**Product:** a server case one rack unit high, with four drive bays that are changed from the front

**Who and why**
- System builders fit a motherboard and drives, then slide the case into a 19-inch rack.
- Operators change drives and power supplies while the server runs.

**Must fit**
- IEC 60297 rack: 482.6 mm front, 465.1 mm between hole columns, 31.75 mm between outer holes, 450 mm opening, 44.45 mm per unit
- Our rack-side slides, which take a section 22 mm high and 6 mm deep
- Four 3.5-inch drives, 101.6 x 147 x 26.1 mm; each plug takes up to 25 N
- Motherboard 206 x 334.5 mm, ports at the rear
- Two full-height PCIe cards and one low-profile card
- Two supplies, 54.5 x 40 x 300 mm, fed from the rear

**Targets**
- Stays within its rack unit when loaded
- At most 750 mm deep behind the rack posts, handles included
- At most 17 kg loaded, so that one person can lift it
- Carries off 250 W with an air rise of 15 K at most, or 20 K with one fan failed
- Cooling can grow for a hotter board without new tooling
- Drives, supplies, fans and boards reached without tools
- At most 10 N from a finger to release or unplug a drive
- Slides out under a 100 N pull, locks there, and is freed by hand
- Nothing slides out when it is carried on end
- Radiated emissions to EN 55032 Class A

**Volume and cost**
- 20,000 a year
- Factory cost at most 90 euros, without drives, boards, fans and supplies

**Maker**
- Sheet-metal and moulding works
- No paint line for large panels; assembly by hand at benches

## Design

**Fitting everything into one unit**

Height decides almost everything, so I stack the front first. The floor takes 1.0 mm, a tray's floor 0.8, the drive 26.1, an air gap 1.3 and a shelf over the bays 1.0. That is 30.2 mm. With a body 43.5 mm high, 13.3 mm is left above the drives for a slim row of vented blanks and the control panel.

Across, the walls stand 433 mm apart inside. Three 1 mm dividers leave four bays of 107.5 mm, so each drive has 5.9 mm to spare for tray walls, running play and whatever carries lamp light to the front.

From front to rear I place the drives, a backplane, a row of fans and the motherboard. The supplies could stand behind the board, but the board starts at 312 mm, and 312 + 334.5 + 300 is about 946 mm, far over the 750 allowed. They go beside it on the right, and the full-height cards lie flat on the left. The body ends at 650 mm.

**Sheet, weight and sag**

The large sheets are 1.0 mm galvanised steel. Pan, cover, top plate, shelf and supply cage come to about 770 cm³, or 6 kg. At 1.5 mm they would weigh 3 kg more and take the loaded case to nearly 18 kg. Aluminium would be lighter, but with a third of steel's stiffness the floor would sag into the next unit. Eight ribs, 2.5 mm high, stiffen the steel floor.

Pre-coated coil needs no paint, which suits both the works and the cost aim. Welding would burn the zinc, so I rivet. At 20,000 a year the sheet parts come from progressive dies. That asks for one thickness per part, an inside radius equal to the thickness, and relief cuts where flanges meet. Rivet heads sit in countersinks, because there is no height for them above the lid or below the floor.

The bay dividers carry tabs that are spread in countersunk holes in floor and shelf. Nothing then stands proud where the trays run.

**Changing a drive with one finger**

A plain pull handle would need the plug's full 25 N, so each tray gets a lever. It turns on a 2 mm pin at the left, and its tip is 72 mm away. A toe reaches through a window in the bay's left wall to draw the tray in; a heel presses on the wall's front edge to push it out. Neither reaches more than about 12 mm from the pin, so the finger needs at most 25 x 12 / 72, about 4 N, before friction.

A button hooks the lever shut. Its pin stands straight behind the hook, so the lever's pull cannot turn it open. A coil spring presses on it with about 4 N, 6.5 mm from the pin. A finger 10 mm out needs about 3 N.

Tray pans are 0.8 mm steel and run with 0.3 mm of play a side. Their right wall steps outward above the drive's screws, which leaves room for two 2 mm light pipes. A dimple in each bay stops a tray that is upside down. Bezels, levers and buttons are moulded in coloured PC-ABS, a V-0 grade because they stand close to powered drives and boards.

**Moving 250 W of air**

At 15 K the air needed is 250 / (1.2 x 1005 x 15), about 14 l/s; the 20 K allowed with one fan failed needs about 10 l/s. Between floor and lid there are 41.5 mm. A 40 mm fan in its silicone sleeves takes 41.2, so that is the largest fan that can stand there. Fans in the rear panel would take the width that ports and cards need, so the row stands behind the backplane.

Four bought fans, 56 mm long, give about 11 l/s each in free air. The moulded holder has six pockets. Two are blanked now and leave room for a hotter board. A foam seal and the power distributor close the row at its ends, and a folded film shroud leads the air over processor and memory.

A perforated screen closes the slim row. It holds back radiation and keeps that row from taking the drives' air. Each tray has a perforated spring-steel shield with five fingers that earth it on the shelf.

**Rack, slides and lid**

The ears are 2 mm steel, because the handle screws must sink flush where the ear meets the rack post. One ear shape serves both sides when turned over, which saves a die. The handles are die-cast aluminium.

The inner rails are roll-formed strip, hooked and screwed to the walls. A spring leaf in each locks the case when it is pulled out.

The lid is split. A fixed top plate ties the front together. The cover behind it slides 10 mm back on six pins in L-slots and lifts off. Two moulded catches hold it, so it needs no screws.

**Assembly**

1. Press standoffs and studs into the pan. Fit dividers, supply cage and rear panel.
2. Rivet the slim dividers and the screen to the shelf, lower it in, spread the bay dividers' upper tabs, and close the top plate with blind rivets, since the inside can no longer be reached.
3. Screw on the control panel and slim blanks from the front.
4. Fit backplane, fan holder, distributor, slot blanks and clamps, then insulating film, motherboard and riser bracket.
5. Drop in the fans, hook on the shroud, and add ears and rails. Push each rail up against its hooks while its screw is tightened.
6. Push in supplies and finished trays, then slide on the cover.

Drives, fans, supplies, distributor, motherboard, sockets, switches, screws and rivets are bought.

**Check against the brief**

- **Rack fit:** met. The front is 482.6 mm wide with slots 465.1 and 31.75 mm apart. The body measures 447 mm over the rails, against 450.
- **Slides:** met, 22 x 6 mm.
- **Drives, board, cards and supplies:** met; each has its place. The cards plug into risers that come with the motherboard.
- **Height when loaded:** to be tested. It is 43.6 mm over the cover's buttons. I estimate 0.7 mm of floor sag, but a centred case has under 0.5 mm of its unit left below the floor, so it must hang about 0.25 mm high. M6 rack screws have 0.3 mm of play each way in the slots, which just allows that. The rails set that height: their middle is 17.75 mm above the case's underside, 0.25 mm lower than a centred case would need. The walls' hooks stand on the lower edges of their windows in the rails, because 0.3 mm of play there would let the loaded case drop and use up the 0.25 mm. This holds for slides whose middle is 18.475 mm above the foot of the unit; the brief doesn't give that height, so the buyer must confirm it. This leaves only about 0.1 mm free above the buttons and under 0.03 mm below the floor, so before release the sag must be measured on a loaded case; if it is over 0.7 mm, the floor must be stiffened.
- **Depth:** met, 676 mm from the post face to the supply handles.
- **Mass:** not yet shown with cards and cables. Bought units weigh 6.7 kg, steel about 7.4, and plastics and small parts under 1, so about 15 kg. That leaves about 2 kg for cards and cables, which are not counted and must be weighed before release.
- **Cooling:** to be tested. With one fan failed I estimate a rise of 13 to 16 K, before the heat sink's resistance. The rear has about 2600 mm² of vents with blanks fitted, but only about 1000 with three cards, so the rise will then be higher. It must be measured in that state too; if it is over 15 K, or 20 K with one fan failed, the rear panel needs more vents or the spare pockets need fans.
- **Room for more cooling:** not shown for a hotter processor. Two spare pockets take half as many fans again without new tooling, but these blow past the shroud, over the cards. The gain at the processor must be measured; if it is too small, the four fans ahead of the shroud must be stronger ones.
- **Access without tools:** missed for the distributor's board, which lies inside a steel cover. Each drive is also held in its tray by four screws. The fans also sit tight and may take 20 to 35 N to lift. The rest is met: plain screws in the control panel would put the small board behind it out of reach without a screwdriver, so two thumb screws hold the panel, with heads that stand 8 mm proud of it. Before release the buyer must say whether the distributor's board and the drives in their trays may keep their screws; if not, both need fastenings that open by hand, which the model doesn't have.
- **Finger force on a drive:** about 4 N at the lever and 3 N at the button; to be tested with friction.
- **100 N pull and lock:** strength met by calculation; the sliding force, the lock and its release by hand are to be tested in the rack's slides. With all of it on one handle, the ear's bend sees 100 x 4.8 / 14.6, about 33 MPa; its DC01 steel yields at 140 or more. One rail catch taking it all sees about 270 MPa at its foot. The pull also pushes along the leaf and bows it outward, which may double that; full-hard 301 strip, which yields at about 965 MPa, still bears it.
- **Carried on end:** to be tested. The 1.8 kg cover hangs on two plastic catches, each tray on its lever's toe and each supply on its own latch, so all three need the test.
- **Emissions:** to be tested.
- **Cost:** not costed; parts and assembly must be priced against the 90 euros before release. Unpainted coil, riveting, the shared ear and the screwless cover serve it.

The slim row stays blanked and takes no optical drive. I accept that for four full-size drives below it.

design.py (build123d, millimetres) builds the pieces and their assembly, and ends with product, the parts list, where each made piece names the folder of its shop programs. Its other words: bodies: what moves as one, the first standing still; joins: how the copies of a body hold; joints: a tree, each at 0 in the pose drawn; after: joints that move first; holds_by: the pair that keeps a setting, or hand, or load; lifts_off: kept on by its weight, or free to be pulled out; stops: copies that meet at the end of a range; followers: pushed along until they touch; springs: their two ends; cables: drawn only; order: each copy with the way it comes from, and how far; show: about six seconds of the product at work; comes_out: pulls right out; pushed: stays until it is moved on; limbs: a latch, tab or flap that bends as part of its piece; yearly: how many are made in a year; spec: the ratings, loads, sizes and flows of such a product; tools: tool points with their payload. Part 1 of 3:

FILE: design.py
"""1U rack server chassis with four hot-swap 3.5 inch trays and two supplies."""
from math import cos, radians, sin, tan

from build123d import *


# Body
T = 1  # body sheet, and its inside bend radius
WIDTH, DEPTH, HEIGHT = 437, 650, 43.5
OUTER = WIDTH / 2 - T
INNER = OUTER - T
MID, UNDER, WALL_H = HEIGHT / 2, HEIGHT - T, HEIGHT - 2 * T
SIDES = (-1, 1)
BAY_PITCH = (2 * INNER + T) / 4
BAY_X = [(k - 1.5) * BAY_PITCH for k in range(4)]
DIVIDER_X = [k * BAY_PITCH for k in (-1, 0, 1)]
SHELF_Z = 29.2  # leaves 1.3 for air over each drive
SLIM_Z = SHELF_Z + T
SEAM_Y, LEDGE_Y, SKIRT, SKIRT_Z = 151.6, 163.5, 12, 36
VENT_GROUPS = ((-211.5, 9), (-119, 15), (22, 11), (127.5, 11))  # first slot, count
VENT_PITCH, VENT_Y = 8, 27.5
LABEL, LABEL_SINK = (42, 16), 0.4
SLIM_X, SLIM_RIVET_Y, SLIM_PEG_Y, SLIM_FOOT_Y, SLIM_ARM = (-133, 7.5, 115), (28, 88, 138), (50, 113), (40, 120), 7
BAY_STAKE_Y = (20, 80, 140)
RIVET_D, RIVET_HEAD, STAKE_W, STAKE_SPREAD = 3.1, 5.1, 2.8, (4.4, 1.5)
SINK = (RIVET_HEAD - RIVET_D) / 2 / tan(radians(60))
COLLAR_H, CLEAR_M3, CLINCH_D, STANDOFF_H = 1.1, 3.4, 4.2, 6
RIB, RIB_H = (195, 10), 2.5
RIB_XY = [(0, 190), (-100, 306)] + [(-15, y) for y in (215, 335, 480, 500, 520, 570)]
PEG_D, PEG_H, STUD_D = 3, 0.5, 3
BAY_KEY, BAY_KEY_Y, BAY_KEY_Z = (2, 1.5), 25.5, 7  # a dimple in each bay's right wall stops a tray that is upside down
SCREEN_T, SCREEN_Y, SCREEN_HOLE, SCREEN_PITCH, RIBBON_X = 0.5, 147, (4.4, 3.3), (5.5, 4), 140

# Cover
COVER_PLAY, COVER_TRAVEL, COVER_PIN_D, COVER_PIN_Y = 0.3, 10, 4.4, (185, 405, 625)
DIMPLE_D = 2
CATCH_X, CATCH_BARB_Y, CATCH_ROOT_Y, CATCH_T, CATCH_SWING = 164, 161, 202, 2.5, 2
CATCH_STOP, CATCH_POST_Y, CATCH_RIVET_D = 4, 159, 4.4
CATCH_BUTTON, CATCH_BUTTON_Y = (14, 28), 183
CATCH_Z = WALL_H - 0.1 - CATCH_T

# Ears, handles and rails; rack sizes to IEC 60297
RACK_W, RACK_HOLES, RACK_RISE, RACK_SLOT = 482.6, 465.1, 15.875, (8, 6.6)
EAR_T, EAR_Y, EAR_END_Y = 2, -4, 41
HANDLE_X, HANDLE_W, HANDLE_T, HANDLE_REACH, HANDLE_RISE, HANDLE_THREAD = 223.3, 5.5, 6.5, 31, 17, 9  # the feet clear the heads of M6 rack screws
HANDLE_SINK_D, HANDLE_HOLE_D = 6.3, 3.2
RAIL_T, RAIL_H, RAIL_LIP, RAIL_Z, RAIL_Y = 1.2, 22, 6, 17.75, (46, 496)  # 0.25 lower than a centred case needs, as room for the floor's sag
HOOK, HOOK_PLAY, HOOK_Y, RAIL_SCREW_Y = (8, 10, RAIL_T + T + 0.3), 0.3, (90, 270, 460), 195
LEAF_T, LEAF_W, LEAF_Y, LEAF_WINDOW, LEAF_SWING = 0.8, 14, (338, 412, 436), (365, 10, 7), 1.9  # nose, root and end of the rail's catch
LEAF_RIVET_Y, LEAF_SINK_D = (419, 430), 4.7

# Drive to SFF-8301, its plug to SFF-8482 and the plug's place to SFF-8323
DRIVE_W, DRIVE_L, DRIVE_H, DRIVE_Y = 101.6, 147, 26.1, 17
DRIVE_HOLE_Y = (DRIVE_Y + DRIVE_L - 28.5, DRIVE_Y + DRIVE_L - 28.5 - 101.6)
PAN_T, TRAY_PLAY, PAN_BOSS_D, PAN_HOLE_D = 0.8, 0.3, 7, 3.7
TRAY_HALF = (BAY_PITCH - T) / 2 - TRAY_PLAY
PAN_HALF, PAN_TOP, PAN_STEP_Z = DRIVE_W / 2 + 2 * PAN_T, SHELF_Z - TRAY_PLAY, 14
PAN_END_Y, NOSE_Y, NOSE_ANGLE = 159.5, DRIVE_Y + DRIVE_L + 2.5, 28
DRIVE_X, DRIVE_Z = PAN_HALF - TRAY_HALF, T + PAN_T
SOCKET_X, SOCKET_Z, SOCKET = DRIVE_X + 20.68, DRIVE_Z + 3.5, (42, 5, 8)

# Tray front
BOW_X, BOW_R, BOW_Y, BLOCK_X, BLOCK_Y = -6, 192, -14, 41.5, -8
BEZEL_Z, BEZEL_Y, WALL, DRAFT = (1.3, SHELF_Z + 0.7), 12.5, 1.6, 0.6
CHANNEL_Z, CHANNEL_Y, SHALLOW_X, SHALLOW_Y = (2.8, 12.8), 10.9, (-33, 25), 4
HOUSING_Z, LATCH_Z = CHANNEL_Z[1] + 1.8, sum(CHANNEL_Z) / 2
GRILLE_X, GRILLE_PITCH, GRILLE_COUNT, GRILLE_HOLE, GRILLE_Z = -5, 6.6, 14, (5, 4.6), (18.2, 24.6)
LEVER_Z, LEVER_PLATE, LEVER_END_X, LEVER_SWING = (3.1, 12.5), 3.5, 28.6, 37
TOE_WINDOW, TOE_Z, TOE_ROOM, TOE_ROOT_R = (7.5, 5.5), LEVER_Z[1] - LEVER_PLATE / 2, (1.4, 4.5), 1.5
PIN_Y, PIN_D, PIN_HOLE_D, LEVER_X, BUTTON_X, BUTTON_SWING, HOOK_FACE_Y = 2.5, 2, 1.96, -43.75, 30, 11, -7.6
PIN_RELIEF = (2.3, 5.5)  # mouth and depth in the lever's hub, clear of the ridges of the grooved pin (ISO 8745)
WIRE, COIL_R, COIL_PITCH, COIL_WRAP, COIL_Z, LEG_ANGLE, LEGS = 0.6, 2.8, 0.7, 1903, 3.6, 42, (9, 16.8)
SPRING_X, SPRING_SEAT_Y, SPRING_D, SPRING_WIRE = 36.5, 2.2, 4, 0.4
BEZEL_BOSS_X, BOSS_D, PILOT_D = (-27, 19), 5.6, 2.4
SHIELD_T, FINGER_X = 0.2, (-40, -24, 4, 20, 36)
PIPE, PIPE_X, PIPE_PEG_Y, PIPE_HEAD, PIPE_SEAT = 2, 48, (45, 125), (4.6, 0.5), (5, 0.6)
PIPE_REAR_X, PIPE_Z = TRAY_HALF - PAN_T - PIPE_SEAT[1] - PIPE / 2, sum(GRILLE_Z) / 2

# Slim row: centre, width, screws from the centre, middle of the windows from the centre
SLIM_DEPTH, WINDOW, WINDOW_PITCH, FACE_Z = 6, (8.6, 8), 11.5, (SLIM_Z + HEIGHT) / 2
SHORT_X, SHORT_BLANK = (-167.5, 58), (99.6, 43, 0)
LONG_X, LONG_BLANK = -54.75, (125.4, 57, -16)
PANEL_X, PANEL_BOSS_X, PANEL_BOARD_Y, BOARD_T = (108, 217.3), (156, 211), 5.4, 1.6
PANEL_WINDOW_X = [114.25 + k * WINDOW_PITCH for k in range(4)]
PANEL_SCREW_X = (PANEL_WINDOW_X[0], PANEL_WINDOW_X[-1] - 1.25)  # seated in the outer windows; their heads stand proud for the fingers
LAMP_X, LAMP_Z, LAMP_D = [161 + 6 * k for k in range(5)], 34, 2.6
KEYS = {"Reset": (193.5, 4.4), "Power": (202.7, 6.6)}  # place, diameter
SWITCH_H, SWITCH_KNOB, KEY_TRAVEL, KEY_PLAY = 5, 3.5, 0.25, 0.5
KEY_RIM_Y = 2 + KEY_PLAY - SLIM_DEPTH

# Backplane and fans
BACKPLANE_Y, BACKPLANE_T, BACKPLANE_Z, BACKPLANE_SCREW_Z = DRIVE_Y + DRIVE_L + 4, 2, (1.2, 30.5), 22
BACKPLANE_WINDOW, STOP = (-26, 16, 38, 15), (12, 3, 1.5)
DATA_PLUG, SIDEBAND, POWER_PLUG, PLUG_Y = (-12, 13), (12, 24), (14, 23.4), BACKPLANE_Y + BACKPLANE_T + 8.5
FAN, FAN_L, FAN_HOLES, FAN_HOLE_D, FAN_FLANGE, FAN_Y, FAN_PITCH = 40, 56, 32, 3.5, 2.5, 236.5, 50
SLEEVE_T, SLEEVE_FACE, FAN_THROAT, HOLDER_T = 0.6, 1.5, 37, 2
FAN_X = [-178 + k * FAN_PITCH for k in range(6)]
FAN_Z, FAN_MID_Y = T + SLEEVE_T + FAN / 2, FAN_Y + FAN_L / 2
POCKET = (FAN + 2 * SLEEVE_T + 0.6, FAN_L + 2 * SLEEVE_FACE + 0.6)  # at its mouth; its draft wedges the sleeves lightly at the floor
HOLDER_X = (FAN_X[0] - POCKET[0] / 2 - HOLDER_T, FAN_X[-1] + POCKET[0] / 2 + HOLDER_T)
HOLDER_Y = (FAN_MID_Y - POCKET[1] / 2, FAN_MID_Y + POCKET[1] / 2)
DUMMY = (FAN + SLEEVE_T, POCKET[1] - 1)  # side and length of a fan blank
SEAL_T, CABLE_D, CABLE_Z = 5, 3, [14.5 + 3 * k for k in range(6)]
FAN_STUDS = [(x + FAN_PITCH / 2, FAN_MID_Y) for x in FAN_X[:-1]]

# Supplies and motherboard
SUPPLY_W, SUPPLY_H, SUPPLY_Y, SUPPLY_PLAY, LATCH_TRAVEL = 54.5, 40, 350, 0.3, 1.8
SUPPLY_PITCH = SUPPLY_W + 2 * SUPPLY_PLAY + T
SUPPLY_X = [INNER - T / 2 - k * SUPPLY_PITCH for k in (0.5, 1.5)]
SUPPLY_DIVIDER_X, CAGE_X, ROOF_Z = sum(SUPPLY_X) / 2, INNER - T - 2 * SUPPLY_PITCH, T + SUPPLY_H + 0.45
SUPPLY_STAKE_Y, SUPPLY_CATCH = (372, 480, 585), (634, 6.5, 8, 7)
DISTRIBUTOR_Y, DISTRIBUTOR_HOLES = 204, [(x, y) for x in (113, 209) for y in (210, 326)]
BOARD_X, BOARD_Y, BOARD_Z, FILM_T = (-105, 101), (312, DEPTH - 3.5), STANDOFF_H + BOARD_T, 0.25
BOARD_HOLES = [(-97, 320), (86, 320), (-86, 466), (86, 466), (-97, 628), (0, 600), (86, 600), (-6, 349), (-6, 451)]
DIMM_X, DIMM_Y, CPU = [-6 + s * (50 + 9 * k) for s in SIDES for k in range(4)], 384, (-6, 400)
RISER_X, RISER_SCREW, RISER_POST_H = -78, (-71, 14), 8
SHROUD_X, SHROUD_Y, SHROUD_Z, SHROUD_T = (-92, 80), (HOLDER_Y[1] + HOLDER_T + 0.6, 454), UNDER - 0.6, 0.5

# Rear panel; card brackets to PCI Express CEM: tab face, height, way to the tongue, length
REAR_Y = DEPTH - T
BRACKET_W, BRACKET_T, TONGUE_W, BRACKET_SCREW, SLOT_PITCH = 18.42, 0.8, 10.2, (5.08, 9.2), 20.32
LONG_BRACKET, SHORT_BRACKET, SLOT_Z, TAB_Z, TAB_L = 120, 79.2, 9.6, (-6.67, 12.38), 11.4
SLOTS = [(-200, SLOT_Z, 1, LONG_BRACKET), (-200, SLOT_Z + SLOT_PITCH, 1, LONG_BRACKET), (3, SLOT_Z + SLOT_PITCH, -1, SHORT_BRACKET)]
SLOT_SCREW_Y, SEAT_TOP, SLOT_NOTCH_X = REAR_Y + BRACKET_SCREW[0], SLOT_Z + SLOT_PITCH + TAB_Z[1], (-209, -77)
KEEPER = (15.6, 3, BRACKET_T + T + 0.1)
JACK, USB, DSUB = (16, 13), (14.5, 15.5), (31, 12.5)
USB_X, SERIAL_X, VIDEO_X = (44.5, 26), 70, -39
JACKS = [(7, BOARD_Z), (-12, BOARD_Z), (USB_X[0], BOARD_Z + USB[1])]
REAR_VENTS = [(75, 31, 6, 3), (93.5, 15.5, 2, 2), (20.5, 34.1, 1, 2), (44.5, 38.7, 3, 1), (-61, 15.2, 2, 2)]  # middle, columns, rows


def at(point, normal, along=None):
    """A place whose z is the normal."""
    return Plane(point, along or ((0, 1, 0) if normal[0] else (1, 0, 0)), normal).location


UP, DOWN, FRONT, BACK, RIGHT, LEFT = (0, 0, 1), (0, 0, -1), (0, -1, 0), (0, 1, 0), (1, 0, 0), (-1, 0, 0)
FLOOR_RIVETS = ([at((x, DEPTH - 7, 0), DOWN) for x in (-65, -20, 30, 80)]
                + [at((CAGE_X - 6, y, 0), DOWN) for y in (365, 500, 625)])
TOP_RIVETS = [at((x, y, HEIGHT), UP) for x in SLIM_X for y in SLIM_RIVET_Y]
SHELF_RIVETS = [at((x + 2 * SLIM_ARM, y, SHELF_Z), DOWN) for x in SLIM_X for y in SLIM_FOOT_Y]
SIDE_RIVETS = [at((s * WIDTH / 2, y, SKIRT_Z), (s, 0, 0)) for s in SIDES for y in (52, 96, 140)]
REAR_RIVETS = [at((CAGE_X + T, DEPTH - 7, 30), RIGHT)]
CAGE_RIVETS = [at((OUTER, y, RAIL_Z), RIGHT) for y in (365, 500, 580, 642)]
CAGE_SINKS = [place * Pos(0, 0, -2 * T) * Rot(180, 0, 0) for place in CAGE_RIVETS]
SCREEN_RIVETS = [at((x, SCREEN_Y + 11, SHELF_Z), DOWN) for x in (-195, -65, 65, 195)]
LEAF_RIVETS = [at((OUTER, y, 0), LEFT) for y in LEAF_RIVET_Y]
CATCH_RIVETS = [at((s * CATCH_X + dx, CATCH_ROOT_Y + 6, HEIGHT), UP) for s in SIDES for dx in (-5, 5)]
FLOOR_STAKES = ([at((x, y, 0), DOWN) for x in DIVIDER_X for y in BAY_STAKE_Y]
                + [at((SUPPLY_DIVIDER_X, y, 0), DOWN) for y in SUPPLY_STAKE_Y])
SHELF_STAKES = [at((x, y, SLIM_Z), UP) for x in DIVIDER_X for y in BAY_STAKE_Y]
ROOF_STAKES = [at((SUPPLY_DIVIDER_X, y, ROOF_Z + T), UP) for y in SUPPLY_STAKE_Y]
TOP_PEGS = [at((x, y, UNDER), DOWN) for x in SLIM_X for y in SLIM_PEG_Y]
FLOOR_RIBS = [Pos(x, y, T) for x, y in RIB_XY]
LABELS = [at((s * 172, 63, UNDER), DOWN) for s in SIDES]
WALL_KEYS, DIVIDER_KEYS = ([at((x, BAY_KEY_Y, BAY_KEY_Z), LEFT)] for x in (INNER, -T / 2))
EAR_STUDS = [at((s * INNER, y, MID + dz), (s, 0, 0)) for s in SIDES for y in (17, 34) for dz in (-13, 13)]  # flush inside the bays
RAIL_COLLARS = [at((s * INNER, RAIL_SCREW_Y, RAIL_Z), (-s, 0, 0)) for s in SIDES]
RAIL_HOOKS = [at((s * OUTER, y, RAIL_Z - HOOK_PLAY), (s, 0, 0), (0, 0, -s)) for s in SIDES for y in HOOK_Y]  # they stand on their windows' lower edges
BACKPLANE_STOPS = [at((x + SOCKET_X, BACKPLANE_Y + (BACKPLANE_T + s * (BACKPLANE_T + STOP[1] + 0.3)) / 2, T), UP) for x in BAY_X for s in SIDES]
SLIM_SCREW_X = [x + s * blank[1] for x, blank in [*[(x, SHORT_BLANK) for x in SHORT_X], (LONG_X, LONG_BLANK)] for s in SIDES] + [*PANEL_SCREW_X]
SHELF_COLLARS = ([at((x, T, FACE_Z), BACK) for x in SLIM_SCREW_X]
                 + [at((x + SOCKET_X, BACKPLANE_Y - T, BACKPLANE_SCREW_Z), FRONT) for x in BAY_X])
COVER_PINS = [at((s * (WIDTH / 2 + COVER_PLAY), y, SKIRT_Z), (s, 0, 0)) for s in SIDES for y in COVER_PIN_Y]
COVER_DIMPLES = [at((s * (OUTER + COVER_PLAY), 160 + 55 * k, SKIRT_Z), (-s, 0, 0)) for s in SIDES for k in range(9)]
SLOT_COLLARS = [at((x + way * T, SLOT_SCREW_Y, z + BRACKET_SCREW[1]), (way, 0, 0)) for x, z, way, _ in SLOTS]
CLAMP_COLLARS = [at((T - INNER, DEPTH - 7.5, RAIL_Z + 6 * s), RIGHT) for s in SIDES]
SLOT_KEEPERS = [at((x + way * (length - 4), REAR_Y, z), FRONT, UP) for x, z, way, length in SLOTS]
RISER_COLLARS = [at((RISER_SCREW[0], REAR_Y - T, RISER_SCREW[1]), FRONT)]
RISER_POSTS = [at((x, y, z), way) for x, z, way in ((RISER_X, 25, LEFT), (RISER_X - T, 33, RIGHT)) for y in (525.5, 580.5)]
PAN_BOSSES = [at((DRIVE_X + s * (PAN_HALF - PAN_T), y, DRIVE_Z + 6.35), (-s, 0, 0)) for s in SIDES for y in DRIVE_HOLE_Y]
PIPE_SEATS = [at((TRAY_HALF - PAN_T, y, PIPE_Z), LEFT) for y in PIPE_PEG_Y]
HANDLE_SINKS = [at((HANDLE_X, EAR_Y + EAR_T, s * HANDLE_RISE), BACK) for s in SIDES]
BASE, HANG = (Align.CENTER, Align.CENTER, Align.MIN), (Align.CENTER, Align.CENTER, Align.MAX)
CUT = Mode.SUBTRACT


# Features that many pieces share; a form rises along z from the sheet's face at each place
def block(x, y, z, mode=Mode.ADD):
    with Locations((min(x), min(y), min(z))):
        Box(*[abs(b - a) for a, b in (x, y, z)], align=Align.MIN, mode=mode)


def across(y):
    """The upright plane at y, seen from the front."""
    return Plane.XZ.offset(-y)


def folded(plane, points, length, t=T, r=T):
    """Sheet folded along a middle line, with the inside radius r."""
    line = [Vector(point) for point in points]
    lefts = [Vector(a.Y - b.Y, b.X - a.X).normalized() for a, b in zip(line, line[1:])]
    turns = list(zip(lefts[:1] + lefts, lefts + lefts[-1:]))
    left, right = ([p + (a + b) * (s * t / 2 / (1 + a.dot(b))) for p, (a, b) in zip(line, turns)] for s in (1, -1))
    with BuildPart() as sheet:
        with BuildSketch(plane) as section:
            Polygon(*left, *right[::-1], align=None)
            for k, (a, b) in list(enumerate(turns))[1:-1]:
                for corner, radius in zip((left[k], right[k]), (r, r + t) if a.cross(b).Z > 0 else (r + t, r)):
                    fillet(section.vertices().sort_by_distance(corner)[0], radius)
        extrude(amount=length, dir=plane.z_dir)
    return sheet.part


def flange(corner, out, way, width, height, notch=0, t=T):
    """A flange whose outside corner is centred on corner, bent towards way; notch clears the sheet beyond it."""
    with Locations(at(corner, way, Vector(out).cross(Vector(way)))):
        if notch:
            block((-width / 2 - 1.2 * t, width / 2 + 1.2 * t), (-3 * t, notch), (0, t), CUT)
        add(folded(Plane.YZ.offset(-width / 2), [(-3 * t, t / 2), (-t / 2, t / 2), (-t / 2, height)], width, t, t))


def holes(places, d, depth=T):
    with Locations(*places):
        Cylinder(d / 2, 2 * depth, mode=CUT)


def countersinks(places, d=RIVET_HEAD, hole=RIVET_D, depth=SINK, t=T):
    holes(places, hole, t)
    with Locations(*places):
        Cone(hole / 2, d / 2, depth, align=HANG, mode=CUT)


def collars(places, thread):
    with Locations(*places):
        Cylinder((thread + T) / 2, COLLAR_H, align=BASE)
    holes(places, thread, COLLAR_H)


def embosses(places, top, h, t=T):
    """A round top of that diameter, or an oblong one of those two sizes, on walls of 45 degrees."""
    with BuildPart() as mound:
        with BuildSketch():
            if isinstance(top, tuple):
                RectangleRounded(top[0] + 2 * h, top[1] + 2 * h, 2 + h)
            else:
                Circle(top / 2 + h)
        extrude(amount=h, taper=45)
    with Locations(*places):
        add(mound.part)
        add(Pos(0, 0, -t) * mound.part, mode=CUT)


def slit_form(places, plane, line, length, width):
    """A strip that is slit from the sheet and pushed up to follow a middle line."""
    with Locations(*places):
        Box(*((length, width) if plane == Plane.XZ else (width, length)), T, align=HANG, mode=CUT)
        add(folded(plane.offset(-width / 2), [(u, v - T / 2) for u, v in line], width, T, 0.1))


def bridges(places, length, width, h):
    a = length / 2
    slit_form(places, Plane.XZ, [(-a - 1, 0), (-a, 0), (-a + h, h), (a - h, h), (a, 0), (a + 1, 0)], length, width)


def lances(places, width, length, h):
    a = length / 2
    slit_form(places, Plane.YZ, [(-a - 1, 0), (-a, 0), (-a + h, h), (a - h * (2 ** 0.5 - 1), h)], length, width)


def tapered(x, z, y0, y1, draft=DRAFT):
    """A moulded block or core that narrows from y0 to y1."""
    with BuildPart() as core:
        with BuildSketch(across(y0)):
            with Locations((sum(x) / 2, sum(z) / 2)):
                Rectangle(x[1] - x[0], z[1] - z[0])
        extrude(amount=y0 - y1, taper=draft)
    return core.part


def boss(places, height, pilot_depth):
    """A screw boss that stands on each place."""
    with Locations(*places):
        Cone(BOSS_D / 2 + height * tan(radians(DRAFT)), BOSS_D / 2, height, align=BASE)
        with Locations((0, 0, height)):
            Cone(PILOT_D / 2 - pilot_depth * tan(radians(DRAFT)), PILOT_D / 2, pilot_depth, align=HANG, mode=CUT)


def toe_window(x):
    with Locations((x, PIN_Y + TOE_WINDOW[0] / 2, TOE_Z)):
        Box(2 * T, *TOE_WINDOW, mode=CUT)


def supply_window(x):
    y, z, length, height = SUPPLY_CATCH
    block((x - T, x + T), (y - length / 2, y + length / 2), (z + T - height / 2 + 1, z + T + height / 2 + 1), CUT)

# Body
def make_base_pan():
    side = OUTER - T / 2
    with BuildPart() as pan:
        add(folded(across(DEPTH), [(-side, WALL_H), (-side, T / 2), (side, T / 2), (side, WALL_H)], DEPTH))
        for s in SIDES:
            block((s * INNER, s * OUTER), (0, EAR_END_Y), (WALL_H, HEIGHT))
        with BuildSketch(Plane.YZ):  # L-slots for the cover's pins
            slot = COVER_PIN_D + 0.4
            with Locations(*[(y + 0.15, SKIRT_Z) for y in COVER_PIN_Y]):
                with Locations((COVER_TRAVEL / 2, 0)):
                    SlotCenterToCenter(COVER_TRAVEL, slot)
                with Locations((COVER_TRAVEL - 0.7, 0)):
                    Rectangle(slot + 1.4, 10, align=(Align.CENTER, Align.MIN))
        extrude(amount=WIDTH, both=True, mode=CUT)
        toe_window(-side)
        block(SLOT_NOTCH_X, (REAR_Y - 1.2, DEPTH), (0, T), CUT)  # the lowest card bracket stands in here
        holes(SIDE_RIVETS, RIVET_D, 2 * T)
        holes(CLAMP_COLLARS, CLEAR_M3, 2 * T)
        holes([Pos(x, y) for x, y in BOARD_HOLES + DISTRIBUTOR_HOLES], CLINCH_D)
        holes([Pos(x, y) for x, y in FAN_STUDS] + EAR_STUDS, STUD_D)
        countersinks(FLOOR_RIVETS + FLOOR_STAKES + CAGE_RIVETS)
        collars(RAIL_COLLARS, 4)
        lances(RAIL_HOOKS, *HOOK)
        bridges(BACKPLANE_STOPS, *STOP)
        embosses(FLOOR_RIBS, RIB, RIB_H)
        embosses(WALL_KEYS, *BAY_KEY)
    return pan.part


def make_top_plate():
    z, start, end = HEIGHT - T / 2, EAR_END_Y + 1, SEAM_Y - 4
    with BuildPart() as plate:
        add(folded(Plane.YZ.offset(-INNER), [(0, z), (SEAM_Y - 3.1, z), (SEAM_Y - 0.7, z - T), (LEDGE_Y, z - T)], 2 * INNER))
        for s in SIDES:
            flange((s * WIDTH / 2, (start + end) / 2, HEIGHT), (s, 0, 0), DOWN, end - start, SKIRT)
        with BuildSketch(Plane.XY.offset(HEIGHT)):
            with Locations(*[(x + k * VENT_PITCH, VENT_Y) for x, count in VENT_GROUPS for k in range(count)]):
                SlotOverall(12, 4, rotation=90)
            with Locations(*[(s * CATCH_X, CATCH_BARB_Y - 3) for s in SIDES]):
                RectangleRounded(12, 6, 0.5)  # windows for the cover's catches
        extrude(amount=-2 * T, mode=CUT)
        countersinks(TOP_RIVETS + SIDE_RIVETS)
        embosses(LABELS, LABEL, LABEL_SINK)
        with Locations(*TOP_PEGS):
            Cylinder(PEG_D / 2, PEG_H, align=BASE)
            with Locations((0, 0, -T)):
                Cylinder(PEG_D / 2, PEG_H, align=BASE, mode=CUT)
    return plate.part


def make_shelf():
    """Roof of the drive bays, with tabs for the slim row and the backplane"""
    edge = INNER - 2 * T
    with BuildPart() as shelf:
        block((-edge, edge), (0, BACKPLANE_Y - 2 * T), (SHELF_Z, SLIM_Z))
        for s in SIDES:
            flange((s * INNER, 94, SHELF_Z), (s, 0, 0), UP, 104, 12.5)
        for x in SLIM_SCREW_X:
            flange((x, 0, SHELF_Z), FRONT, UP, 8, 12.5, notch=T)
        for x in BAY_X:
            flange((x + SOCKET_X, BACKPLANE_Y, SLIM_Z), BACK, DOWN, 14, 13.4)
        holes(SIDE_RIVETS, RIVET_D, 3 * T)
        countersinks(SHELF_RIVETS + SCREEN_RIVETS + SHELF_STAKES)
        collars(SHELF_COLLARS, 3)
    return shelf.part


def divider(y, top, stake_y, window, staked):
    """An upright strip; a blunt chisel punch spreads each tab to a dovetail in the countersinks of floor and roof."""
    ends = [at((0, place, z), way, BACK) for place in stake_y for z, way in ((T, DOWN), (top, UP))]
    with BuildPart() as dovetail:
        Cone(RIVET_D / 2, RIVET_HEAD / 2, SINK, align=HANG)
        Box(*STAKE_SPREAD, SINK, align=HANG, mode=Mode.INTERSECT)
    with BuildPart() as strip:
        block((-T / 2, T / 2), y, (T, top))
        window(0)
        with Locations(*ends):
            Box(STAKE_W, T, T - SINK + (0 if staked else dovetail.part.volume / STAKE_W / T), align=BASE)
            if staked:
                add(Pos(0, 0, T) * dovetail.part)
    return strip.part


def make_bay_divider(staked=True):
    with BuildPart() as keyed:
        add(divider((0, 160), SHELF_Z, BAY_STAKE_Y, toe_window, staked))
        embosses(DIVIDER_KEYS, *BAY_KEY)
    return keyed.part


def make_supply_divider(staked=True):
    return divider((SUPPLY_Y + 2, DEPTH), ROOF_Z, SUPPLY_STAKE_Y, supply_window, staked)


def make_slim_divider():
    """Ties the top plate to the shelf"""
    low, high = SLIM_Z + T / 2, UNDER - T / 2
    with BuildPart() as z_bar:
        add(folded(across(146), [(-4.5, high), (SLIM_ARM, high), (SLIM_ARM, low), (2 * SLIM_ARM + 6, low)], 126))
        holes([Pos(0, y, high) for y in SLIM_RIVET_Y + SLIM_PEG_Y] + [Pos(2 * SLIM_ARM, y, low) for y in SLIM_FOOT_Y], RIVET_D)
    return z_bar.part


def make_slim_screen():
    """Closes the slim row and the top vents against radiation, and throttles their air so that the drives get their share"""
    t, half, columns = SCREEN_T, INNER - 2 * T - 0.1, 76
    y, low, high = SCREEN_Y + t / 2, SLIM_Z + t / 2, WALL_H - t / 2
    with BuildPart() as screen:
        add(folded(Plane.YZ.offset(-half), [(SCREEN_Y + 16, low), (y, low), (y, high), (SCREEN_Y + 7.5, high)], 2 * half, t, t))
        with BuildSketch(across(SCREEN_Y)):
            with Locations((0, (low + high) / 2)):
                with Locations(*[hole for hole in GridLocations(*SCREEN_PITCH, columns, 2).locations if abs(hole.position.X - RIBBON_X) > 9]):
                    Rectangle(*SCREEN_HOLE)
                with Locations((RIBBON_X, 0)):
                    SlotOverall(13, 5)  # passes the plug of the panel's ribbon
        extrude(amount=-t, mode=CUT)
        holes(SCREEN_RIVETS, RIVET_D, 2 * T)
    return screen.part


def make_cover():
    side, z = OUTER + COVER_PLAY + T / 2, HEIGHT - T / 2
    with BuildPart() as cover:
        add(folded(across(DEPTH), [(-side, HEIGHT - SKIRT), (-side, z), (side, z), (side, HEIGHT - SKIRT)], DEPTH - SEAM_Y))
        with BuildSketch(Plane.XY.offset(HEIGHT)):
            with Locations(*[(s * CATCH_X, CATCH_BUTTON_Y) for s in SIDES]):
                SlotOverall(CATCH_BUTTON[1] + 1, CATCH_BUTTON[0] + 1, rotation=90)
        extrude(amount=-T, mode=CUT)
        countersinks(CATCH_RIVETS + COVER_PINS)
        embosses(COVER_DIMPLES, DIMPLE_D, COVER_PLAY)  # the skirts spring them against the walls and earth the cover
    return cover.part


def make_cover_catch():
    top, barb, (width, length) = CATCH_Z + CATCH_T, CATCH_BARB_Y - 0.5, CATCH_BUTTON
    with BuildPart() as catch:
        with BuildSketch(Plane.XY.offset(CATCH_Z)):  # tongue
            Polygon((-5, barb - 5), (5, barb - 5), (10, barb + 10), (10, CATCH_ROOT_Y + 12), (-10, CATCH_ROOT_Y + 12), (-10, barb + 10), align=None)
        extrude(amount=CATCH_T)
        block((-10, 10), (CATCH_ROOT_Y, CATCH_ROOT_Y + 12), (top, UNDER))
        with BuildSketch(Plane.YZ):
            Polygon((barb - 5, top), (barb, top), (barb, top + 0.95), (barb - 1.5, top + 0.95), align=None)
        extrude(amount=4.5, both=True)
        with BuildSketch(Plane.XY.offset(top)):
            with Locations((0, CATCH_BUTTON_Y)):
                SlotOverall(length, width, rotation=90)
        extrude(amount=HEIGHT + 0.1 - top, taper=3)
        with BuildSketch(Plane.XY.offset(CATCH_Z)):
            with Locations((0, CATCH_BUTTON_Y)):
                SlotOverall(length - 4, width - 4, rotation=90)
        extrude(amount=CATCH_T, taper=3, mode=CUT)
        with BuildSketch(Plane.XY.offset(CATCH_Z)):  # a post that lands on the screen's foot before the tongue is overbent
            with Locations((0, CATCH_POST_Y + 0.9)):
                Rectangle(6, 1.8)
        extrude(amount=SLIM_Z + SCREEN_T + (CATCH_ROOT_Y - CATCH_POST_Y) * sin(radians(CATCH_STOP)) - CATCH_Z, taper=DRAFT)
        holes([Pos(x, CATCH_ROOT_Y + 6, top) for x in (-5, 5)], CATCH_RIVET_D + 0.1, CATCH_T)
    return catch.part


def make_rear_panel():
    seat_x, short_x, short_z = SLOTS[0][0], *SLOTS[2][:2]
    with BuildPart() as panel:
        block((seat_x + 2 * T, CAGE_X - 2 * T), (REAR_Y, DEPTH), (3 * T, UNDER))
        block((seat_x + 2 * T, SLOT_NOTCH_X[1] - 0.2), (REAR_Y, DEPTH), (0, 3 * T))
        with BuildSketch(across(DEPTH)):
            for x, z, columns, rows in REAR_VENTS:
                with Locations((x, z)), GridLocations(6.2, 6.2, columns, rows):
                    RectangleRounded(4.4, 4.4, 0.5)
            for middle, count in (((8, 5.8), 25), ((seat_x + LONG_BRACKET / 2 - 1, SLOT_Z + SLOT_PITCH / 2), 16)):
                with Locations(middle), GridLocations(6.2, 0, count, 1):
                    RectangleRounded(4.4, 1.6, 0.5)
            for x, z, way, length in SLOTS:
                with Locations((x + way * (length - 2) / 2, z)):
                    RectangleRounded(length - 20, 12, 1)
            with Locations(*[(x, z + JACK[1] / 2) for x, z in JACKS]):
                RectangleRounded(JACK[0] - 2, JACK[1] - 2, 0.5)
            with Locations(*[(x, BOARD_Z + USB[1] / 2) for x in USB_X]), GridLocations(0, 8, 1, 2):
                RectangleRounded(13.4, 6, 0.5)
            with Locations(*[(x, BOARD_Z + DSUB[1] / 2) for x in (SERIAL_X, VIDEO_X)]):
                SlotOverall(DSUB[0], 10.5)
            with Locations(RISER_SCREW, (USB_X[1] + 2, 31)):
                Circle(CLEAR_M3 / 2)
        extrude(amount=T, mode=CUT)
        flange((8, DEPTH, T), DOWN, FRONT, 164, 13)
        flange((CAGE_X, DEPTH, MID + T), RIGHT, FRONT, WALL_H - 5, 13)
        flange((seat_x, REAR_Y, SEAT_TOP / 2), LEFT, BACK, SEAT_TOP, TAB_L)  # seats for the brackets' tabs
        flange((short_x, REAR_Y, short_z + sum(TAB_Z) / 2), RIGHT, BACK, TAB_Z[1] - TAB_Z[0], TAB_L, notch=TAB_L)
        holes(FLOOR_RIVETS[:4] + REAR_RIVETS, RIVET_D, 2 * T)
        collars(SLOT_COLLARS, 3)
        bridges(SLOT_KEEPERS, *KEEPER)
    return panel.part


def slot_blank(length, way):
    """A vented card bracket; the tab's bearing face is x = 0, and the tab is offset toward way."""
    t, half, (low, high) = BRACKET_T, BRACKET_W / 2, TAB_Z
    edge = [(5.5, half), (length - 11.5, half), (length - 7.3, TONGUE_W / 2), (length - t, TONGUE_W / 2)]
    outline = [(t, high), (2.3, high), *edge, *[(x, -z) for x, z in edge[::-1]], (3, low), (t, low)]
    with BuildPart() as blank:
        with BuildSketch(across(REAR_Y)):
            Polygon(*[(x, way * z) for x, z in outline], align=None)
            with Locations(((length - 2) / 2, 0)), GridLocations(4.2, 4.2, int((length - 20) / 4.2), 3):
                Rectangle(3, 3, mode=CUT)
        extrude(amount=t, dir=FRONT)
        flange((-t, REAR_Y - t, way * (low + high) / 2), LEFT, BACK, high - low, TAB_L, t=t)
        with BuildSketch(Plane.YZ):  # the screw's notch is open to the edge
            with Locations((SLOT_SCREW_Y, way * (BRACKET_SCREW[1] + 3))):
                SlotCenterToCenter(6, 4.42, rotation=90)
        extrude(amount=-t, mode=CUT)
    return blank.part


def make_long_slot_blank():
    return slot_blank(LONG_BRACKET, 1)


def make_short_slot_blank():
    return slot_blank(SHORT_BRACKET, -1)


def make_long_clamp():
    """Closes the corner, ties the rear panel to the left wall and presses both long brackets on their seat."""
    wall, seat, y, low = T / 2 - INNER, SLOTS[0][0] - BRACKET_T - T / 2, DEPTH - T / 2, 2 * T
    with BuildPart() as clamp:
        add(folded(Plane.XY.offset(low), [(wall, DEPTH - 13), (wall, y), (seat, y), (seat, REAR_Y + TAB_L)], SEAT_TOP - low))
        with Locations(at(((wall + seat) / 2, y, MID), BACK)), GridLocations(0, 6.2, 1, 6):
            Box(4.4, 4.4, T, mode=CUT)
        holes(SLOT_COLLARS[:2], CLEAR_M3, 3 * T)
        collars(CLAMP_COLLARS, 3)
    return clamp.part


def make_short_clamp():
    """Presses the short bracket on its seat and fills the opening beside it."""
    x, z = SLOTS[2][:2]
    seat, y, low = x + BRACKET_T + T / 2, DEPTH - T / 2, z + TAB_Z[0] - T
    with BuildPart() as clamp:
        add(folded(Plane.XY.offset(low), [(x + TAB_L - 0.2, y), (seat, y), (seat, REAR_Y + TAB_L)], SEAT_TOP - low))
        holes(SLOT_COLLARS[2:], CLEAR_M3, 3 * T)
    return clamp.part


def make_supply_cage():
    """Riveted to floor, rear panel and right wall, it carries the panel's beam across the supply bays."""
    x, right, z = CAGE_X + T / 2, INNER - T / 2, ROOF_Z + T / 2
    with BuildPart() as cage:
        add(folded(across(REAR_Y), [(CAGE_X - 12, 1.5 * T), (x, 1.5 * T), (x, z), (right, z), (right, 2.5 * T)], REAR_Y - SUPPLY_Y - 2))
        with BuildSketch(Plane.XY.offset(ROOF_Z)):
            with Locations(*[(x, 618) for x in SUPPLY_X]):
                RectangleRounded(40, 36, 2)
        extrude(amount=T, mode=CUT)
        supply_window(x)
        holes(FLOOR_RIVETS[4:], RIVET_D, 2 * T)
        countersinks(ROOF_STAKES + REAR_RIVETS + CAGE_SINKS)
    return cage.part


def make_riser_bracket():
    """Its standoffs take a riser card on each side; the cards go with the builder's motherboard and are left off"""
    foot_x, foot_y = BOARD_HOLES[2]
    front, rear, low, top = foot_y - 7, REAR_Y - 2 * T, BOARD_Z + 2 * T, WALL_H + 0.6
    with BuildPart() as bracket:
        block((RISER_X - T, RISER_X), (front, rear), (low, top - 2 * T))
        flange((RISER_X, foot_y, BOARD_Z), DOWN, LEFT, 14, 14)
        flange((RISER_X, (front + rear + 10) / 2, top), UP, LEFT, rear - front - 26, 16)
        flange((RISER_X - T, REAR_Y, RISER_SCREW[1] + 0.6), BACK, RIGHT, 10, 13)
        with BuildSketch(Plane.YZ.offset(RISER_X)):  # cable and air openings
            with Locations(((front + rear) / 2, (low + top) / 2 - T)), GridLocations(55, 0, 3, 1):
                RectangleRounded(40, 16, 3)
        extrude(amount=-T, mode=CUT)
        holes([Pos(foot_x, foot_y, BOARD_Z)], CLEAR_M3)
        holes(RISER_POSTS, CLINCH_D)
        collars(RISER_COLLARS, 3)
    return bracket.part


def make_fan_holder():
    """A wall of six pockets, from the cable seal to the distributor; each fan drops in from above."""
    t, (left, right), (front, rear), depth = HOLDER_T, HOLDER_X, HOLDER_Y, WALL_H - T
    with BuildPart() as holder:
        with BuildSketch(Plane.XY.offset(WALL_H)):
            with Locations((left, front - t)):
                Rectangle(right - left, rear - front + 2 * t, align=Align.MIN)
            with Locations((left - 8, front - t)):
                Rectangle(CAGE_X - 0.5 - left + 8, t, align=Align.MIN)
        extrude(amount=-depth, taper=-DRAFT)
        block((left, right), (front - 8, front), (T, T + t))
        with BuildSketch(Plane.XY.offset(WALL_H)):
            with Locations(*[(x, FAN_MID_Y) for x in FAN_X]):
                Rectangle(*POCKET)
        extrude(amount=-depth, taper=DRAFT, mode=CUT)
        with BuildSketch(Plane.XY.offset(WALL_H)):  # room for fingers and nuts between the fans
            with Locations(*FAN_STUDS):
                Rectangle(FAN_PITCH - POCKET[0] - 2 * WALL, POCKET[1])
                Rectangle(FAN_PITCH / 2, POCKET[1] - 14)
        extrude(amount=t - depth, taper=DRAFT, mode=CUT)
        with BuildSketch(across(front - t - 1)):  # throats
            with Locations(*[(x, FAN_Z) for x in FAN_X]):
                Circle(FAN_THROAT / 2)
                Trapezoid(FAN_THROAT + 2 * FAN * tan(radians(DRAFT)), FAN, 90 + DRAFT, align=(Align.CENTER, Align.MIN))
        extrude(amount=-2 * FAN_L, mode=CUT)
        holes([Pos(x, y, T) for x, y in FAN_STUDS], CLEAR_M3, t)
    return holder.part

def make_cable_seal():
    """Foam that shuts the gap at the holder's left end round the cables"""
    with BuildPart() as seal:
        with BuildSketch(across(HOLDER_Y[0])) as outline:
            with Locations((-INNER, T)):
                Rectangle(INNER + HOLDER_X[0], UNDER - T, align=Align.MIN)
            chamfer(outline.vertices().sort_by_distance((-INNER, 0))[0], T)
            with Locations((-INNER, sum(CABLE_Z) / len(CABLE_Z))):
                Rectangle(2 * CABLE_D, len(CABLE_Z) * CABLE_D, mode=CUT)
        extrude(amount=SEAL_T, dir=BACK)
    return seal.part


def make_fan_blank():
    """A cup that fills an unused pocket."""
    side, length = DUMMY
    with BuildPart() as blank:
        with BuildSketch(Plane.XY.offset(length)):
            RectangleRounded(side, side, 2.6)
        extrude(amount=-length, taper=DRAFT)
        with BuildSketch(Plane.XY.offset(length)):
            RectangleRounded(side - 2.6, side - 2.6, 1.3)
        extrude(amount=WALL - length, taper=DRAFT, mode=CUT)
    return blank.part


def make_air_shroud():
    """Two tabs hook it into the fan holder."""
    (x0, x1), (front, rear), z, hook_y = SHROUD_X, SHROUD_Y, SHROUD_Z, HOLDER_Y[1] - 1.2
    with BuildPart() as shroud:
        add(folded(across(rear), [(x0, BOARD_Z), (x0, z), (x1, z), (x1, BOARD_Z)], rear - front, SHROUD_T))
        with Locations(*[(x, 0) for x, _ in FAN_STUDS[2::2]]):
            add(folded(Plane.YZ.offset(-2), [(front + 1, z), (hook_y, z), (hook_y, z - 10)], 4, SHROUD_T))
    return shroud.part


def make_board_film():
    """Insulates the motherboard's underside from floor and ribs"""
    with BuildPart() as film:
        block(BOARD_X, BOARD_Y, (T + RIB_H, T + RIB_H + FILM_T))
        holes([Pos(x, y, T + RIB_H) for x, y in BOARD_HOLES], CLINCH_D + 0.6)
    return film.part


# Rack fittings, drawn for the right side about their middle height
def make_rack_ear(drilled=True):
    x, y = OUTER + EAR_T / 2, EAR_Y + EAR_T / 2
    with BuildPart() as ear:
        add(folded(Plane.XY.offset(-MID), [(x, EAR_END_Y), (x, y), (RACK_W / 2, y)], HEIGHT, EAR_T))
        fillet(ear.edges().filter_by(Axis.Y).group_by(Axis.X)[-1] + ear.edges().filter_by(Axis.X).group_by(Axis.Y)[-1], 2)
        with BuildSketch(across(EAR_Y)):
            with Locations((RACK_HOLES / 2, 0)), GridLocations(0, RACK_RISE, 1, 3):
                SlotOverall(*RACK_SLOT)
        extrude(amount=-EAR_T, mode=CUT)
        holes([Pos(0, 0, -MID) * place for place in EAR_STUDS[4:]], CLEAR_M3, T + EAR_T)
        with Locations(*[(OUTER, EAR_Y, s * (MID - TOE_Z)) for s in SIDES]):  # room for the first lever's toe and heel
            Box(2 * EAR_T, PIN_Y + TOE_WINDOW[0] - EAR_Y, TOE_ROOM[1], align=(Align.MIN, Align.MIN, Align.CENTER), mode=CUT)
        if drilled:
            mouth = HANDLE_SINK_D + 2  # the countersink runs out in the bend
            countersinks([place * Pos(0, 0, 1) for place in HANDLE_SINKS], mouth, HANDLE_HOLE_D, (mouth - HANDLE_HOLE_D) / 2, EAR_T + 1)
    return ear.part


def make_handle(drilled=True):
    outside, inside = HANDLE_RISE + HANDLE_T / 2, HANDLE_RISE - HANDLE_T / 2
    with BuildPart() as handle:
        with BuildSketch(Plane.YZ):
            SlotOverall(2 * HANDLE_REACH, 2 * outside)
            SlotOverall(2 * (HANDLE_REACH - HANDLE_T), 2 * inside, mode=CUT)
            split(bisect_by=Plane.YZ, keep=Keep.BOTTOM)
        extrude(amount=HANDLE_W / 2, taper=2.5)
        fillet(handle.faces().sort_by(Axis.X)[-1].edges().filter_by(lambda edge: edge.center().Y < -1), 1.2)
        mirror(about=Plane.YZ)
        if drilled:
            holes([at((0, 0, s * HANDLE_RISE), BACK) for s in SIDES], 3, HANDLE_THREAD + 2)
    return handle.part


def make_inner_rail(drilled=True):
    """The member that stays on the chassis; it runs in the telescoping members that stay in the rack."""
    x, z = OUTER + RAIL_T / 2, (RAIL_H - RAIL_T) / 2
    with BuildPart() as rail:
        add(folded(across(RAIL_Y[1]), [(OUTER + RAIL_LIP, z), (x, z), (x, -z), (OUTER + RAIL_LIP, -z)], RAIL_Y[1] - RAIL_Y[0], RAIL_T, RAIL_T))
        with BuildSketch(Plane.YZ.offset(OUTER)):  # windows for the wall's hooks
            with Locations(*[(y - 5.5, 0) for y in HOOK_Y]):
                RectangleRounded(HOOK[1] + 2, HOOK[0] + 2 * HOOK_PLAY, 0.6)
            with Locations((RAIL_SCREW_Y, 0)):
                Circle(2.25)
        extrude(amount=RAIL_T, mode=CUT)
        if drilled:
            countersinks(LEAF_RIVETS, LEAF_SINK_D, RIVET_D, (LEAF_SINK_D - RIVET_D) / 2, RAIL_T)
    return rail.part


def make_rail_catch():
    """At full extension the lug of the rack's member rides up the nose and drops into the window; a finger ahead of the window frees it"""
    t, (nose, root, end), (window_y, length, width) = LEAF_T, LEAF_Y, LEAF_WINDOW
    low, high = OUTER + RAIL_T + t / 2, OUTER + RAIL_LIP - t / 2
    with BuildPart() as leaf:
        add(folded(Plane.XY.offset(-LEAF_W / 2), [(low, end), (low, root), (high, root - 30), (high, nose + 8), (high - 1.3, nose)], LEAF_W, t, 4 * t))
        with BuildSketch(Plane.YZ.offset(high)):
            with Locations((window_y, 0)):
                RectangleRounded(length, width, 0.8)
        extrude(amount=t, both=True, mode=CUT)
        holes(LEAF_RIVETS, RIVET_D, RAIL_T + t)
    return leaf.part


# Drive tray, drawn about the middle of its bay
def bowed(inset=0, flat=True):
    """All that lies behind the tray's bowed front, or behind a skin of that thickness."""
    with BuildPart() as behind:
        with BuildSketch():
            with Locations((BOW_X, BOW_Y + BOW_R)):
                Circle(BOW_R - inset)
            if flat:
                with Locations((BLOCK_X - 10, BLOCK_Y + inset)):
                    Rectangle(30, 40, align=Align.MIN)
        extrude(amount=HEIGHT)
    return behind.part


def bezel_hollow():
    """The room behind the grille and the lamp block."""
    with BuildPart() as hollow:
        add(tapered((-TRAY_HALF + WALL, TRAY_HALF - WALL), (HOUSING_Z, BEZEL_Z[1] - WALL), 0, BOW_Y))
        add(tapered((BLOCK_X + WALL, TRAY_HALF - 2 * TOE_ROOM[0]), CHANNEL_Z, BEZEL_Y, BOW_Y))
        add(bowed(2), mode=Mode.INTERSECT)
    return hollow.part


def bezel_channel():
    """The room of lever and button; it is shallow in the middle, where the bosses stand behind it."""
    (low, high), x = CHANNEL_Z, (-TRAY_HALF - 2, BLOCK_X + 0.2)
    with BuildPart() as channel:
        add(tapered(x, (low - 0.2, high + 0.2), BOW_Y - 1, CHANNEL_Y))
        add(tapered(SHALLOW_X, (0, HOUSING_Z), BEZEL_Y, SHALLOW_Y), mode=CUT)
        add(tapered(x, (0, low), BOW_Y - 1, BLOCK_Y + 1))
        with BuildSketch(Plane.YZ.offset(x[0])):  # a ramp lifts the lever's tip onto the floor
            Polygon((BLOCK_Y + 0.5, low - 1), (BLOCK_Y + 4, low + 0.1), (BLOCK_Y + 0.5, low + 0.1), align=None)
        extrude(amount=BLOCK_X - 1 - x[0])
    return channel.part


def make_tray_bezel():
    full = (-TRAY_HALF, TRAY_HALF)
    with BuildPart() as bezel:
        add(tapered(full, BEZEL_Z, 0, BOW_Y - 1))
        add(bowed(), mode=Mode.INTERSECT)
        add(tapered(full, (BEZEL_Z[0], HOUSING_Z), 0, BEZEL_Y))
        add(tapered((-TRAY_HALF, -TRAY_HALF + WALL), (HOUSING_Z - 1, 25), 0, BEZEL_Y))  # backs the shield
        add([bezel_hollow(), bezel_channel()], mode=CUT)
        add(tapered((SHALLOW_X[0] + WALL, SHALLOW_X[1] - WALL), CHANNEL_Z, BEZEL_Y, SHALLOW_Y + WALL), mode=CUT)
        for y in (BEZEL_Y, BLOCK_Y):  # a groove passes the next lever's toe and heel
            add(tapered((TRAY_HALF - TOE_ROOM[0] - 0.1, TRAY_HALF + 1), (TOE_Z - TOE_WINDOW[1] / 2, TOE_Z + TOE_WINDOW[1] / 2), y, 0), mode=CUT)
        boss([at((x, SHALLOW_Y + WALL, LATCH_Z), BACK) for x in BEZEL_BOSS_X], BEZEL_Y - SHALLOW_Y - WALL, BEZEL_Y - SHALLOW_Y)
        with Locations(at((SPRING_X, CHANNEL_Y, LATCH_Z), FRONT)):
            Cone(1.45, 1.2, 2.8, align=BASE)  # seat of the button's spring
        with BuildSketch(across(BLOCK_Y + 3)):
            for z in GRILLE_Z:
                with Locations((GRILLE_X, z)), GridLocations(GRILLE_PITCH, 0, GRILLE_COUNT, 1):
                    Rectangle(*GRILLE_HOLE)
                with Locations((PIPE_X, z)):
                    Rectangle(PIPE + 0.3, PIPE + 0.3)
        extrude(amount=12, mode=CUT)
        holes([Pos(x, PIN_Y) for x in (LEVER_X, BUTTON_X)], PIN_HOLE_D, HOUSING_Z)
    return bezel.part


def make_tray_lever():
    """Its toe draws the tray in and holds it; its heel bears on the bay's front edge and pushes it out."""
    low, top = LEVER_Z
    roots = [(-7.7, 0.1), (-7.7, -3.1)]  # of toe and heel
    cam = [(-7.3, 4.6), (-10.4, 2.7), (-11.7, 1.3), (-11.9, 0.1), *roots, (-10.8, -4.35), (-11, -4.9), (-10.1, -6), (-8.5, -7)]
    spine = [(x, BOW_Y + 1 + (x - BOW_X) ** 2 / 2 / BOW_R) for x in (LEVER_X - 1.5, -25, BOW_X, 12, LEVER_END_X - 1.5)]
    with BuildSketch() as bar:
        with Locations((BOW_X, BOW_Y + BOW_R)):
            Circle(BOW_R)
            Circle(BOW_R - 2.6, mode=CUT)
        with Locations((LEVER_X - 2.3, -20)):
            Rectangle(LEVER_END_X - LEVER_X + 2.3, 20, align=Align.MIN, mode=Mode.INTERSECT)
    tip = [(LEVER_END_X, -9), (LEVER_END_X, HOOK_FACE_Y + 0.05), (BUTTON_X + 0.3, HOOK_FACE_Y + 0.05), (BUTTON_X + 0.3, HOOK_FACE_Y + 0.6),
           (LEVER_END_X, HOOK_FACE_Y + 3), (LEVER_END_X - 2.6, HOOK_FACE_Y + 3)]
    with BuildPart() as lever:
        with BuildSketch(Plane.XY.offset(top)):
            add(bar.sketch)
            Polygon(*tip, (LEVER_END_X - 2.6, -9), align=None)
        extrude(amount=low - top, taper=DRAFT)
        with BuildSketch(Plane.XY.offset(top)) as plate:
            Polygon(*[(LEVER_X + x, PIN_Y + y) for x, y in cam], *spine, (LEVER_END_X - 1.5, HOOK_FACE_Y + 2.5),
                    (-15, SHALLOW_Y - 0.6), (SHALLOW_X[0] - 2, SHALLOW_Y - 0.6), (LEVER_X + 3, PIN_Y + 4.6), align=None)
            fillet([plate.vertices().sort_by_distance((LEVER_X + x, PIN_Y + y))[0] for x, y in roots], TOE_ROOT_R)
        extrude(amount=-LEVER_PLATE, taper=DRAFT)
        with BuildSketch(Plane.YZ.offset(LEVER_END_X)):  # the tip's underside is ramped
            Polygon((HOOK_FACE_Y, low), (HOOK_FACE_Y + 3, low), (HOOK_FACE_Y + 3, low + 1.5), align=None)
        extrude(amount=3, both=True, mode=CUT)
        with Locations((LEVER_X, PIN_Y, low)):
            Cone(2.15, 2.25, top - low - 1, align=BASE)
            Cone(PIN_RELIEF[0] / 2, (PIN_D + 0.1) / 2, PIN_RELIEF[1], align=BASE, mode=CUT)
        holes([Pos(LEVER_X, PIN_Y)], PIN_D + 0.1, HOUSING_Z)
    return lever.part


def make_tray_button():
    """It rocks on a pin straight behind its hook, so that the lever's pull cannot open it."""
    left, right, seat, rest = BUTTON_X - 1, BLOCK_X - 0.5, SPRING_SEAT_Y, SHALLOW_Y
    pad = [(left, HOOK_FACE_Y), (left, -10.2), (left + 1, -11.2), (right - 1, -13.2), (right, -12.6), (right, -10.4), (right - 3, -10.2), (left + 4.6, HOOK_FACE_Y)]
    arms = [(left + 4.6, seat - 2.2), (right - 0.6, seat - 2.2), (right - 0.6, seat + 2), (SPRING_X + 2.4, seat + 2), (SPRING_X + 2.4, seat),
            (SPRING_X - 2.4, seat), (SPRING_X - 2.4, seat + 2), (BUTTON_X + 1.2, PIN_Y + 2.8), (BUTTON_X - 1.4, PIN_Y + 2.8), (BUTTON_X - 3, rest),
            (SHALLOW_X[1] - 3, rest), (SHALLOW_X[1] - 3, rest - 2.2), (BUTTON_X - 3, rest - 2.2), (left, PIN_Y - 2.8), (left + 2.1, -1.5), (left + 2.1, HOOK_FACE_Y)]
    with BuildPart() as button:
        with BuildSketch(Plane.XY.offset(LEVER_Z[1])):
            Polygon(*pad, *arms, align=None)
        extrude(amount=LEVER_Z[0] - LEVER_Z[1], taper=DRAFT)
        holes([Pos(BUTTON_X, PIN_Y)], PIN_D + 0.2, HOUSING_Z)
    return button.part


def spring_legs():
    """Root and tip of the lever spring's fixed leg and of its moving leg, about the pin."""
    legs = []
    for length, angle, side, z in ((LEGS[0], LEG_ANGLE, 1, 0), (LEGS[1], LEG_ANGLE + 180 + COIL_WRAP, -1, COIL_PITCH * COIL_WRAP / 360)):
        way = Vector(cos(radians(angle)), sin(radians(angle)))
        root = Vector(-way.Y, way.X) * side * COIL_R + Vector(LEVER_X, PIN_Y, COIL_Z + z)
        legs.append((root, root + way * length))
    return legs


def make_lever_spring():
    """Torsion spring"""
    legs = spring_legs()
    with BuildPart() as spring:
        with Locations((LEVER_X, PIN_Y, COIL_Z - WIRE / 2 - 0.02)):
            Cylinder(COIL_R + WIRE / 2 + 0.02, legs[1][0].Z - COIL_Z + WIRE + 0.04, align=BASE)
            Cylinder(COIL_R - WIRE / 2 - 0.02, 20, mode=CUT)
        for root, tip in legs:
            with Locations(Plane(root, z_dir=tip - root)):
                Cylinder(WIRE / 2, (tip - root).length, align=BASE)
    return spring.part


def make_button_spring():
    """Coil spring"""
    with BuildPart() as spring:
        Cylinder(SPRING_D / 2, CHANNEL_Y - SPRING_SEAT_Y, align=BASE)
        Cylinder(SPRING_D / 2 - SPRING_WIRE, 40, mode=CUT)
    return spring.part


def nose(plane, start, bend_y, way, width):
    """A tongue at the pan's rear end that bends inward and leads it into the bay."""
    tip = start + way * (NOSE_Y - bend_y) * tan(radians(NOSE_ANGLE))
    line = [(start, PAN_END_Y - 1), (start, bend_y), (tip, NOSE_Y)]
    add(folded(plane.offset(-width / 2), line if plane.z_dir.Z else [point[::-1] for point in line], width, PAN_T, PAN_T))
